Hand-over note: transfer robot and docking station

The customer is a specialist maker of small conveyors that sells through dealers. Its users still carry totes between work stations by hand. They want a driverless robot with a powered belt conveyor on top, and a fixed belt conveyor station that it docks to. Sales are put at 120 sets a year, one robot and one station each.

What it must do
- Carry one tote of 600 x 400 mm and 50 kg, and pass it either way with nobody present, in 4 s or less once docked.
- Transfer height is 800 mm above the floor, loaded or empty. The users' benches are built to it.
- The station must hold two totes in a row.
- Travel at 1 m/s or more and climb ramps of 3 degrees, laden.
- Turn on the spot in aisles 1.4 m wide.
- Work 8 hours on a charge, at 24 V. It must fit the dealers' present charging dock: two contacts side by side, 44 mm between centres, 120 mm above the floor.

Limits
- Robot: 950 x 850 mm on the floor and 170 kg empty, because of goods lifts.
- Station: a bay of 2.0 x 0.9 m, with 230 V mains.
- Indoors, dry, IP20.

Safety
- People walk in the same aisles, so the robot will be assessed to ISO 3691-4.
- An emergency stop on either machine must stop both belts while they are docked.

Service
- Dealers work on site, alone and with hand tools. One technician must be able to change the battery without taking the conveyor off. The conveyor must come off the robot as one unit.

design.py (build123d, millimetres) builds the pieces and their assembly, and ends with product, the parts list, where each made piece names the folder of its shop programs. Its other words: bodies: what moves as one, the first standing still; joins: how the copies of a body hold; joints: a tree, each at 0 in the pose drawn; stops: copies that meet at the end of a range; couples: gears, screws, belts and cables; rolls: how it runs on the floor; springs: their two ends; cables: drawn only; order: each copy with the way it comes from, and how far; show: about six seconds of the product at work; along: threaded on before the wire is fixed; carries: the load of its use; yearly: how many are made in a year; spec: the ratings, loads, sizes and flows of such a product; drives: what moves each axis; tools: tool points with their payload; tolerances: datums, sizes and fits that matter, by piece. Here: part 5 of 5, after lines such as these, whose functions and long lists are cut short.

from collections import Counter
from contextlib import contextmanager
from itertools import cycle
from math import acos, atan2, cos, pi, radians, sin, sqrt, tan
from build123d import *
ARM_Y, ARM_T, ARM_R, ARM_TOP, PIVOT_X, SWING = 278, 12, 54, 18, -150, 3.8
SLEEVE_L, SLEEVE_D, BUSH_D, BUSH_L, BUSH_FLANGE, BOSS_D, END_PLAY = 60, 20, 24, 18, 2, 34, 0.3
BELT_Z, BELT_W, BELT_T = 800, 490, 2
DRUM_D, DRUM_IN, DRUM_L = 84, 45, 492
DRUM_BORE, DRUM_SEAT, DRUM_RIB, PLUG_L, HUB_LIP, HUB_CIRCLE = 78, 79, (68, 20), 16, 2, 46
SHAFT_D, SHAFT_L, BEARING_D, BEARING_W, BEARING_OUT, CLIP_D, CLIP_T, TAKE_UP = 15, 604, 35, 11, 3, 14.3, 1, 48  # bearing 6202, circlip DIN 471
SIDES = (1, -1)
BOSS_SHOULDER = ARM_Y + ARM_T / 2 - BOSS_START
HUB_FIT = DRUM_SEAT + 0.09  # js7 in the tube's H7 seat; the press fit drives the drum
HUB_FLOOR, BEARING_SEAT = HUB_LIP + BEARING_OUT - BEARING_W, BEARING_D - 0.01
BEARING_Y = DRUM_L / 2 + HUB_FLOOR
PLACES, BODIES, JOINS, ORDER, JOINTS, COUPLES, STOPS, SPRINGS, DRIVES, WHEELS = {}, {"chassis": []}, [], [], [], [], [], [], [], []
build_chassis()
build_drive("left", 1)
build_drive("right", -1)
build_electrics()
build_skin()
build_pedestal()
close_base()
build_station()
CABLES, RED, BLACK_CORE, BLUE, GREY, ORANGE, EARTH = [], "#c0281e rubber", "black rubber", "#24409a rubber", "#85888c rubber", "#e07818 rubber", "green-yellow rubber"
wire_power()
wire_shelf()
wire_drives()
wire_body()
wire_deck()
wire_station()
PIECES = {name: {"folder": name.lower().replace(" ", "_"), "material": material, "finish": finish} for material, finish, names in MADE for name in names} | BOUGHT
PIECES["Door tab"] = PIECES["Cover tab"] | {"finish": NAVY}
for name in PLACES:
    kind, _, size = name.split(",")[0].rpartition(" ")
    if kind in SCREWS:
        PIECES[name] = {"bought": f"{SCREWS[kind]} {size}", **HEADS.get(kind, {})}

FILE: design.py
product = {
    "name": "Belt conveyor transfer AMR with docking conveyor",
    "yearly": 120,
    "pieces": PIECES,
    "bodies": BODIES,
    "joins": JOINS,
    "joints": JOINTS,
    "stops": STOPS,
    "couples": COUPLES,
    "springs": SPRINGS,
    "rolls": {"along": [1, 0, 0], "wheels": WHEELS},
    "drives": DRIVES,
    "tools": [{"on": "Deck bed-1", "at": [0, 0, BELT_Z], "payload_kg": 50}],
    "carries": [{"on": ["Deck bed-1", "Deck bed-2"], "newtons": 490}, {"on": ["Station bed-1", "Station bed-2"], "newtons": 490}],
    "tolerances": {"Swing arm": {"features": [{"at": [0, 0, 0], "size": "H7"}, {"at": [PIVOT_X, 0, 0], "size": "H7"}]},
                   "Pivot boss": {"features": [{"at": [BOSS_D / 2, 0, BOSS_SHOULDER - ARM_T / 2], "size": "js6"}, {"at": [BUSH_D / 2, 0, BUSH_L / 2], "size": "H7"}]},
                   "Drum shaft": {"features": [{"at": [SHAFT_D / 2, 0, s * (BEARING_Y + BEARING_W / 2)], "size": "h6"} for s in SIDES]},
                   "Drum tube": {"features": [{"at": [DRUM_SEAT / 2, 0, s * (DRUM_L - PLUG_L) / 2], "size": "H7"} for s in SIDES]},
                   **{hub: {"features": [{"at": [BEARING_SEAT / 2, 0, HUB_FLOOR / 2], "size": "JS6"}, {"at": [HUB_FIT / 2, 0, -PLUG_L / 2], "size": "js7"}]} for hub in ("Drum hub", "Drive hub")}},
    "cables": CABLES,
    "order": ORDER,
    "show": [{"move": {"roll": -400, "approach": 400}, "seconds": 2, "steady": True}, {"move": {"roll": 0, "approach": 0}, "seconds": 2, "steady": True}, {"light": True, "seconds": 0.4},
             {"move": {"deck drum": 1080, "station drum": 1080}, "seconds": 2.3, "steady": True}],
    "spec": {"grams": 238000, "size": [2569, 787, 836], "volts": 24, "watts": 200, "run_hours": 8, "ip": 20},
}
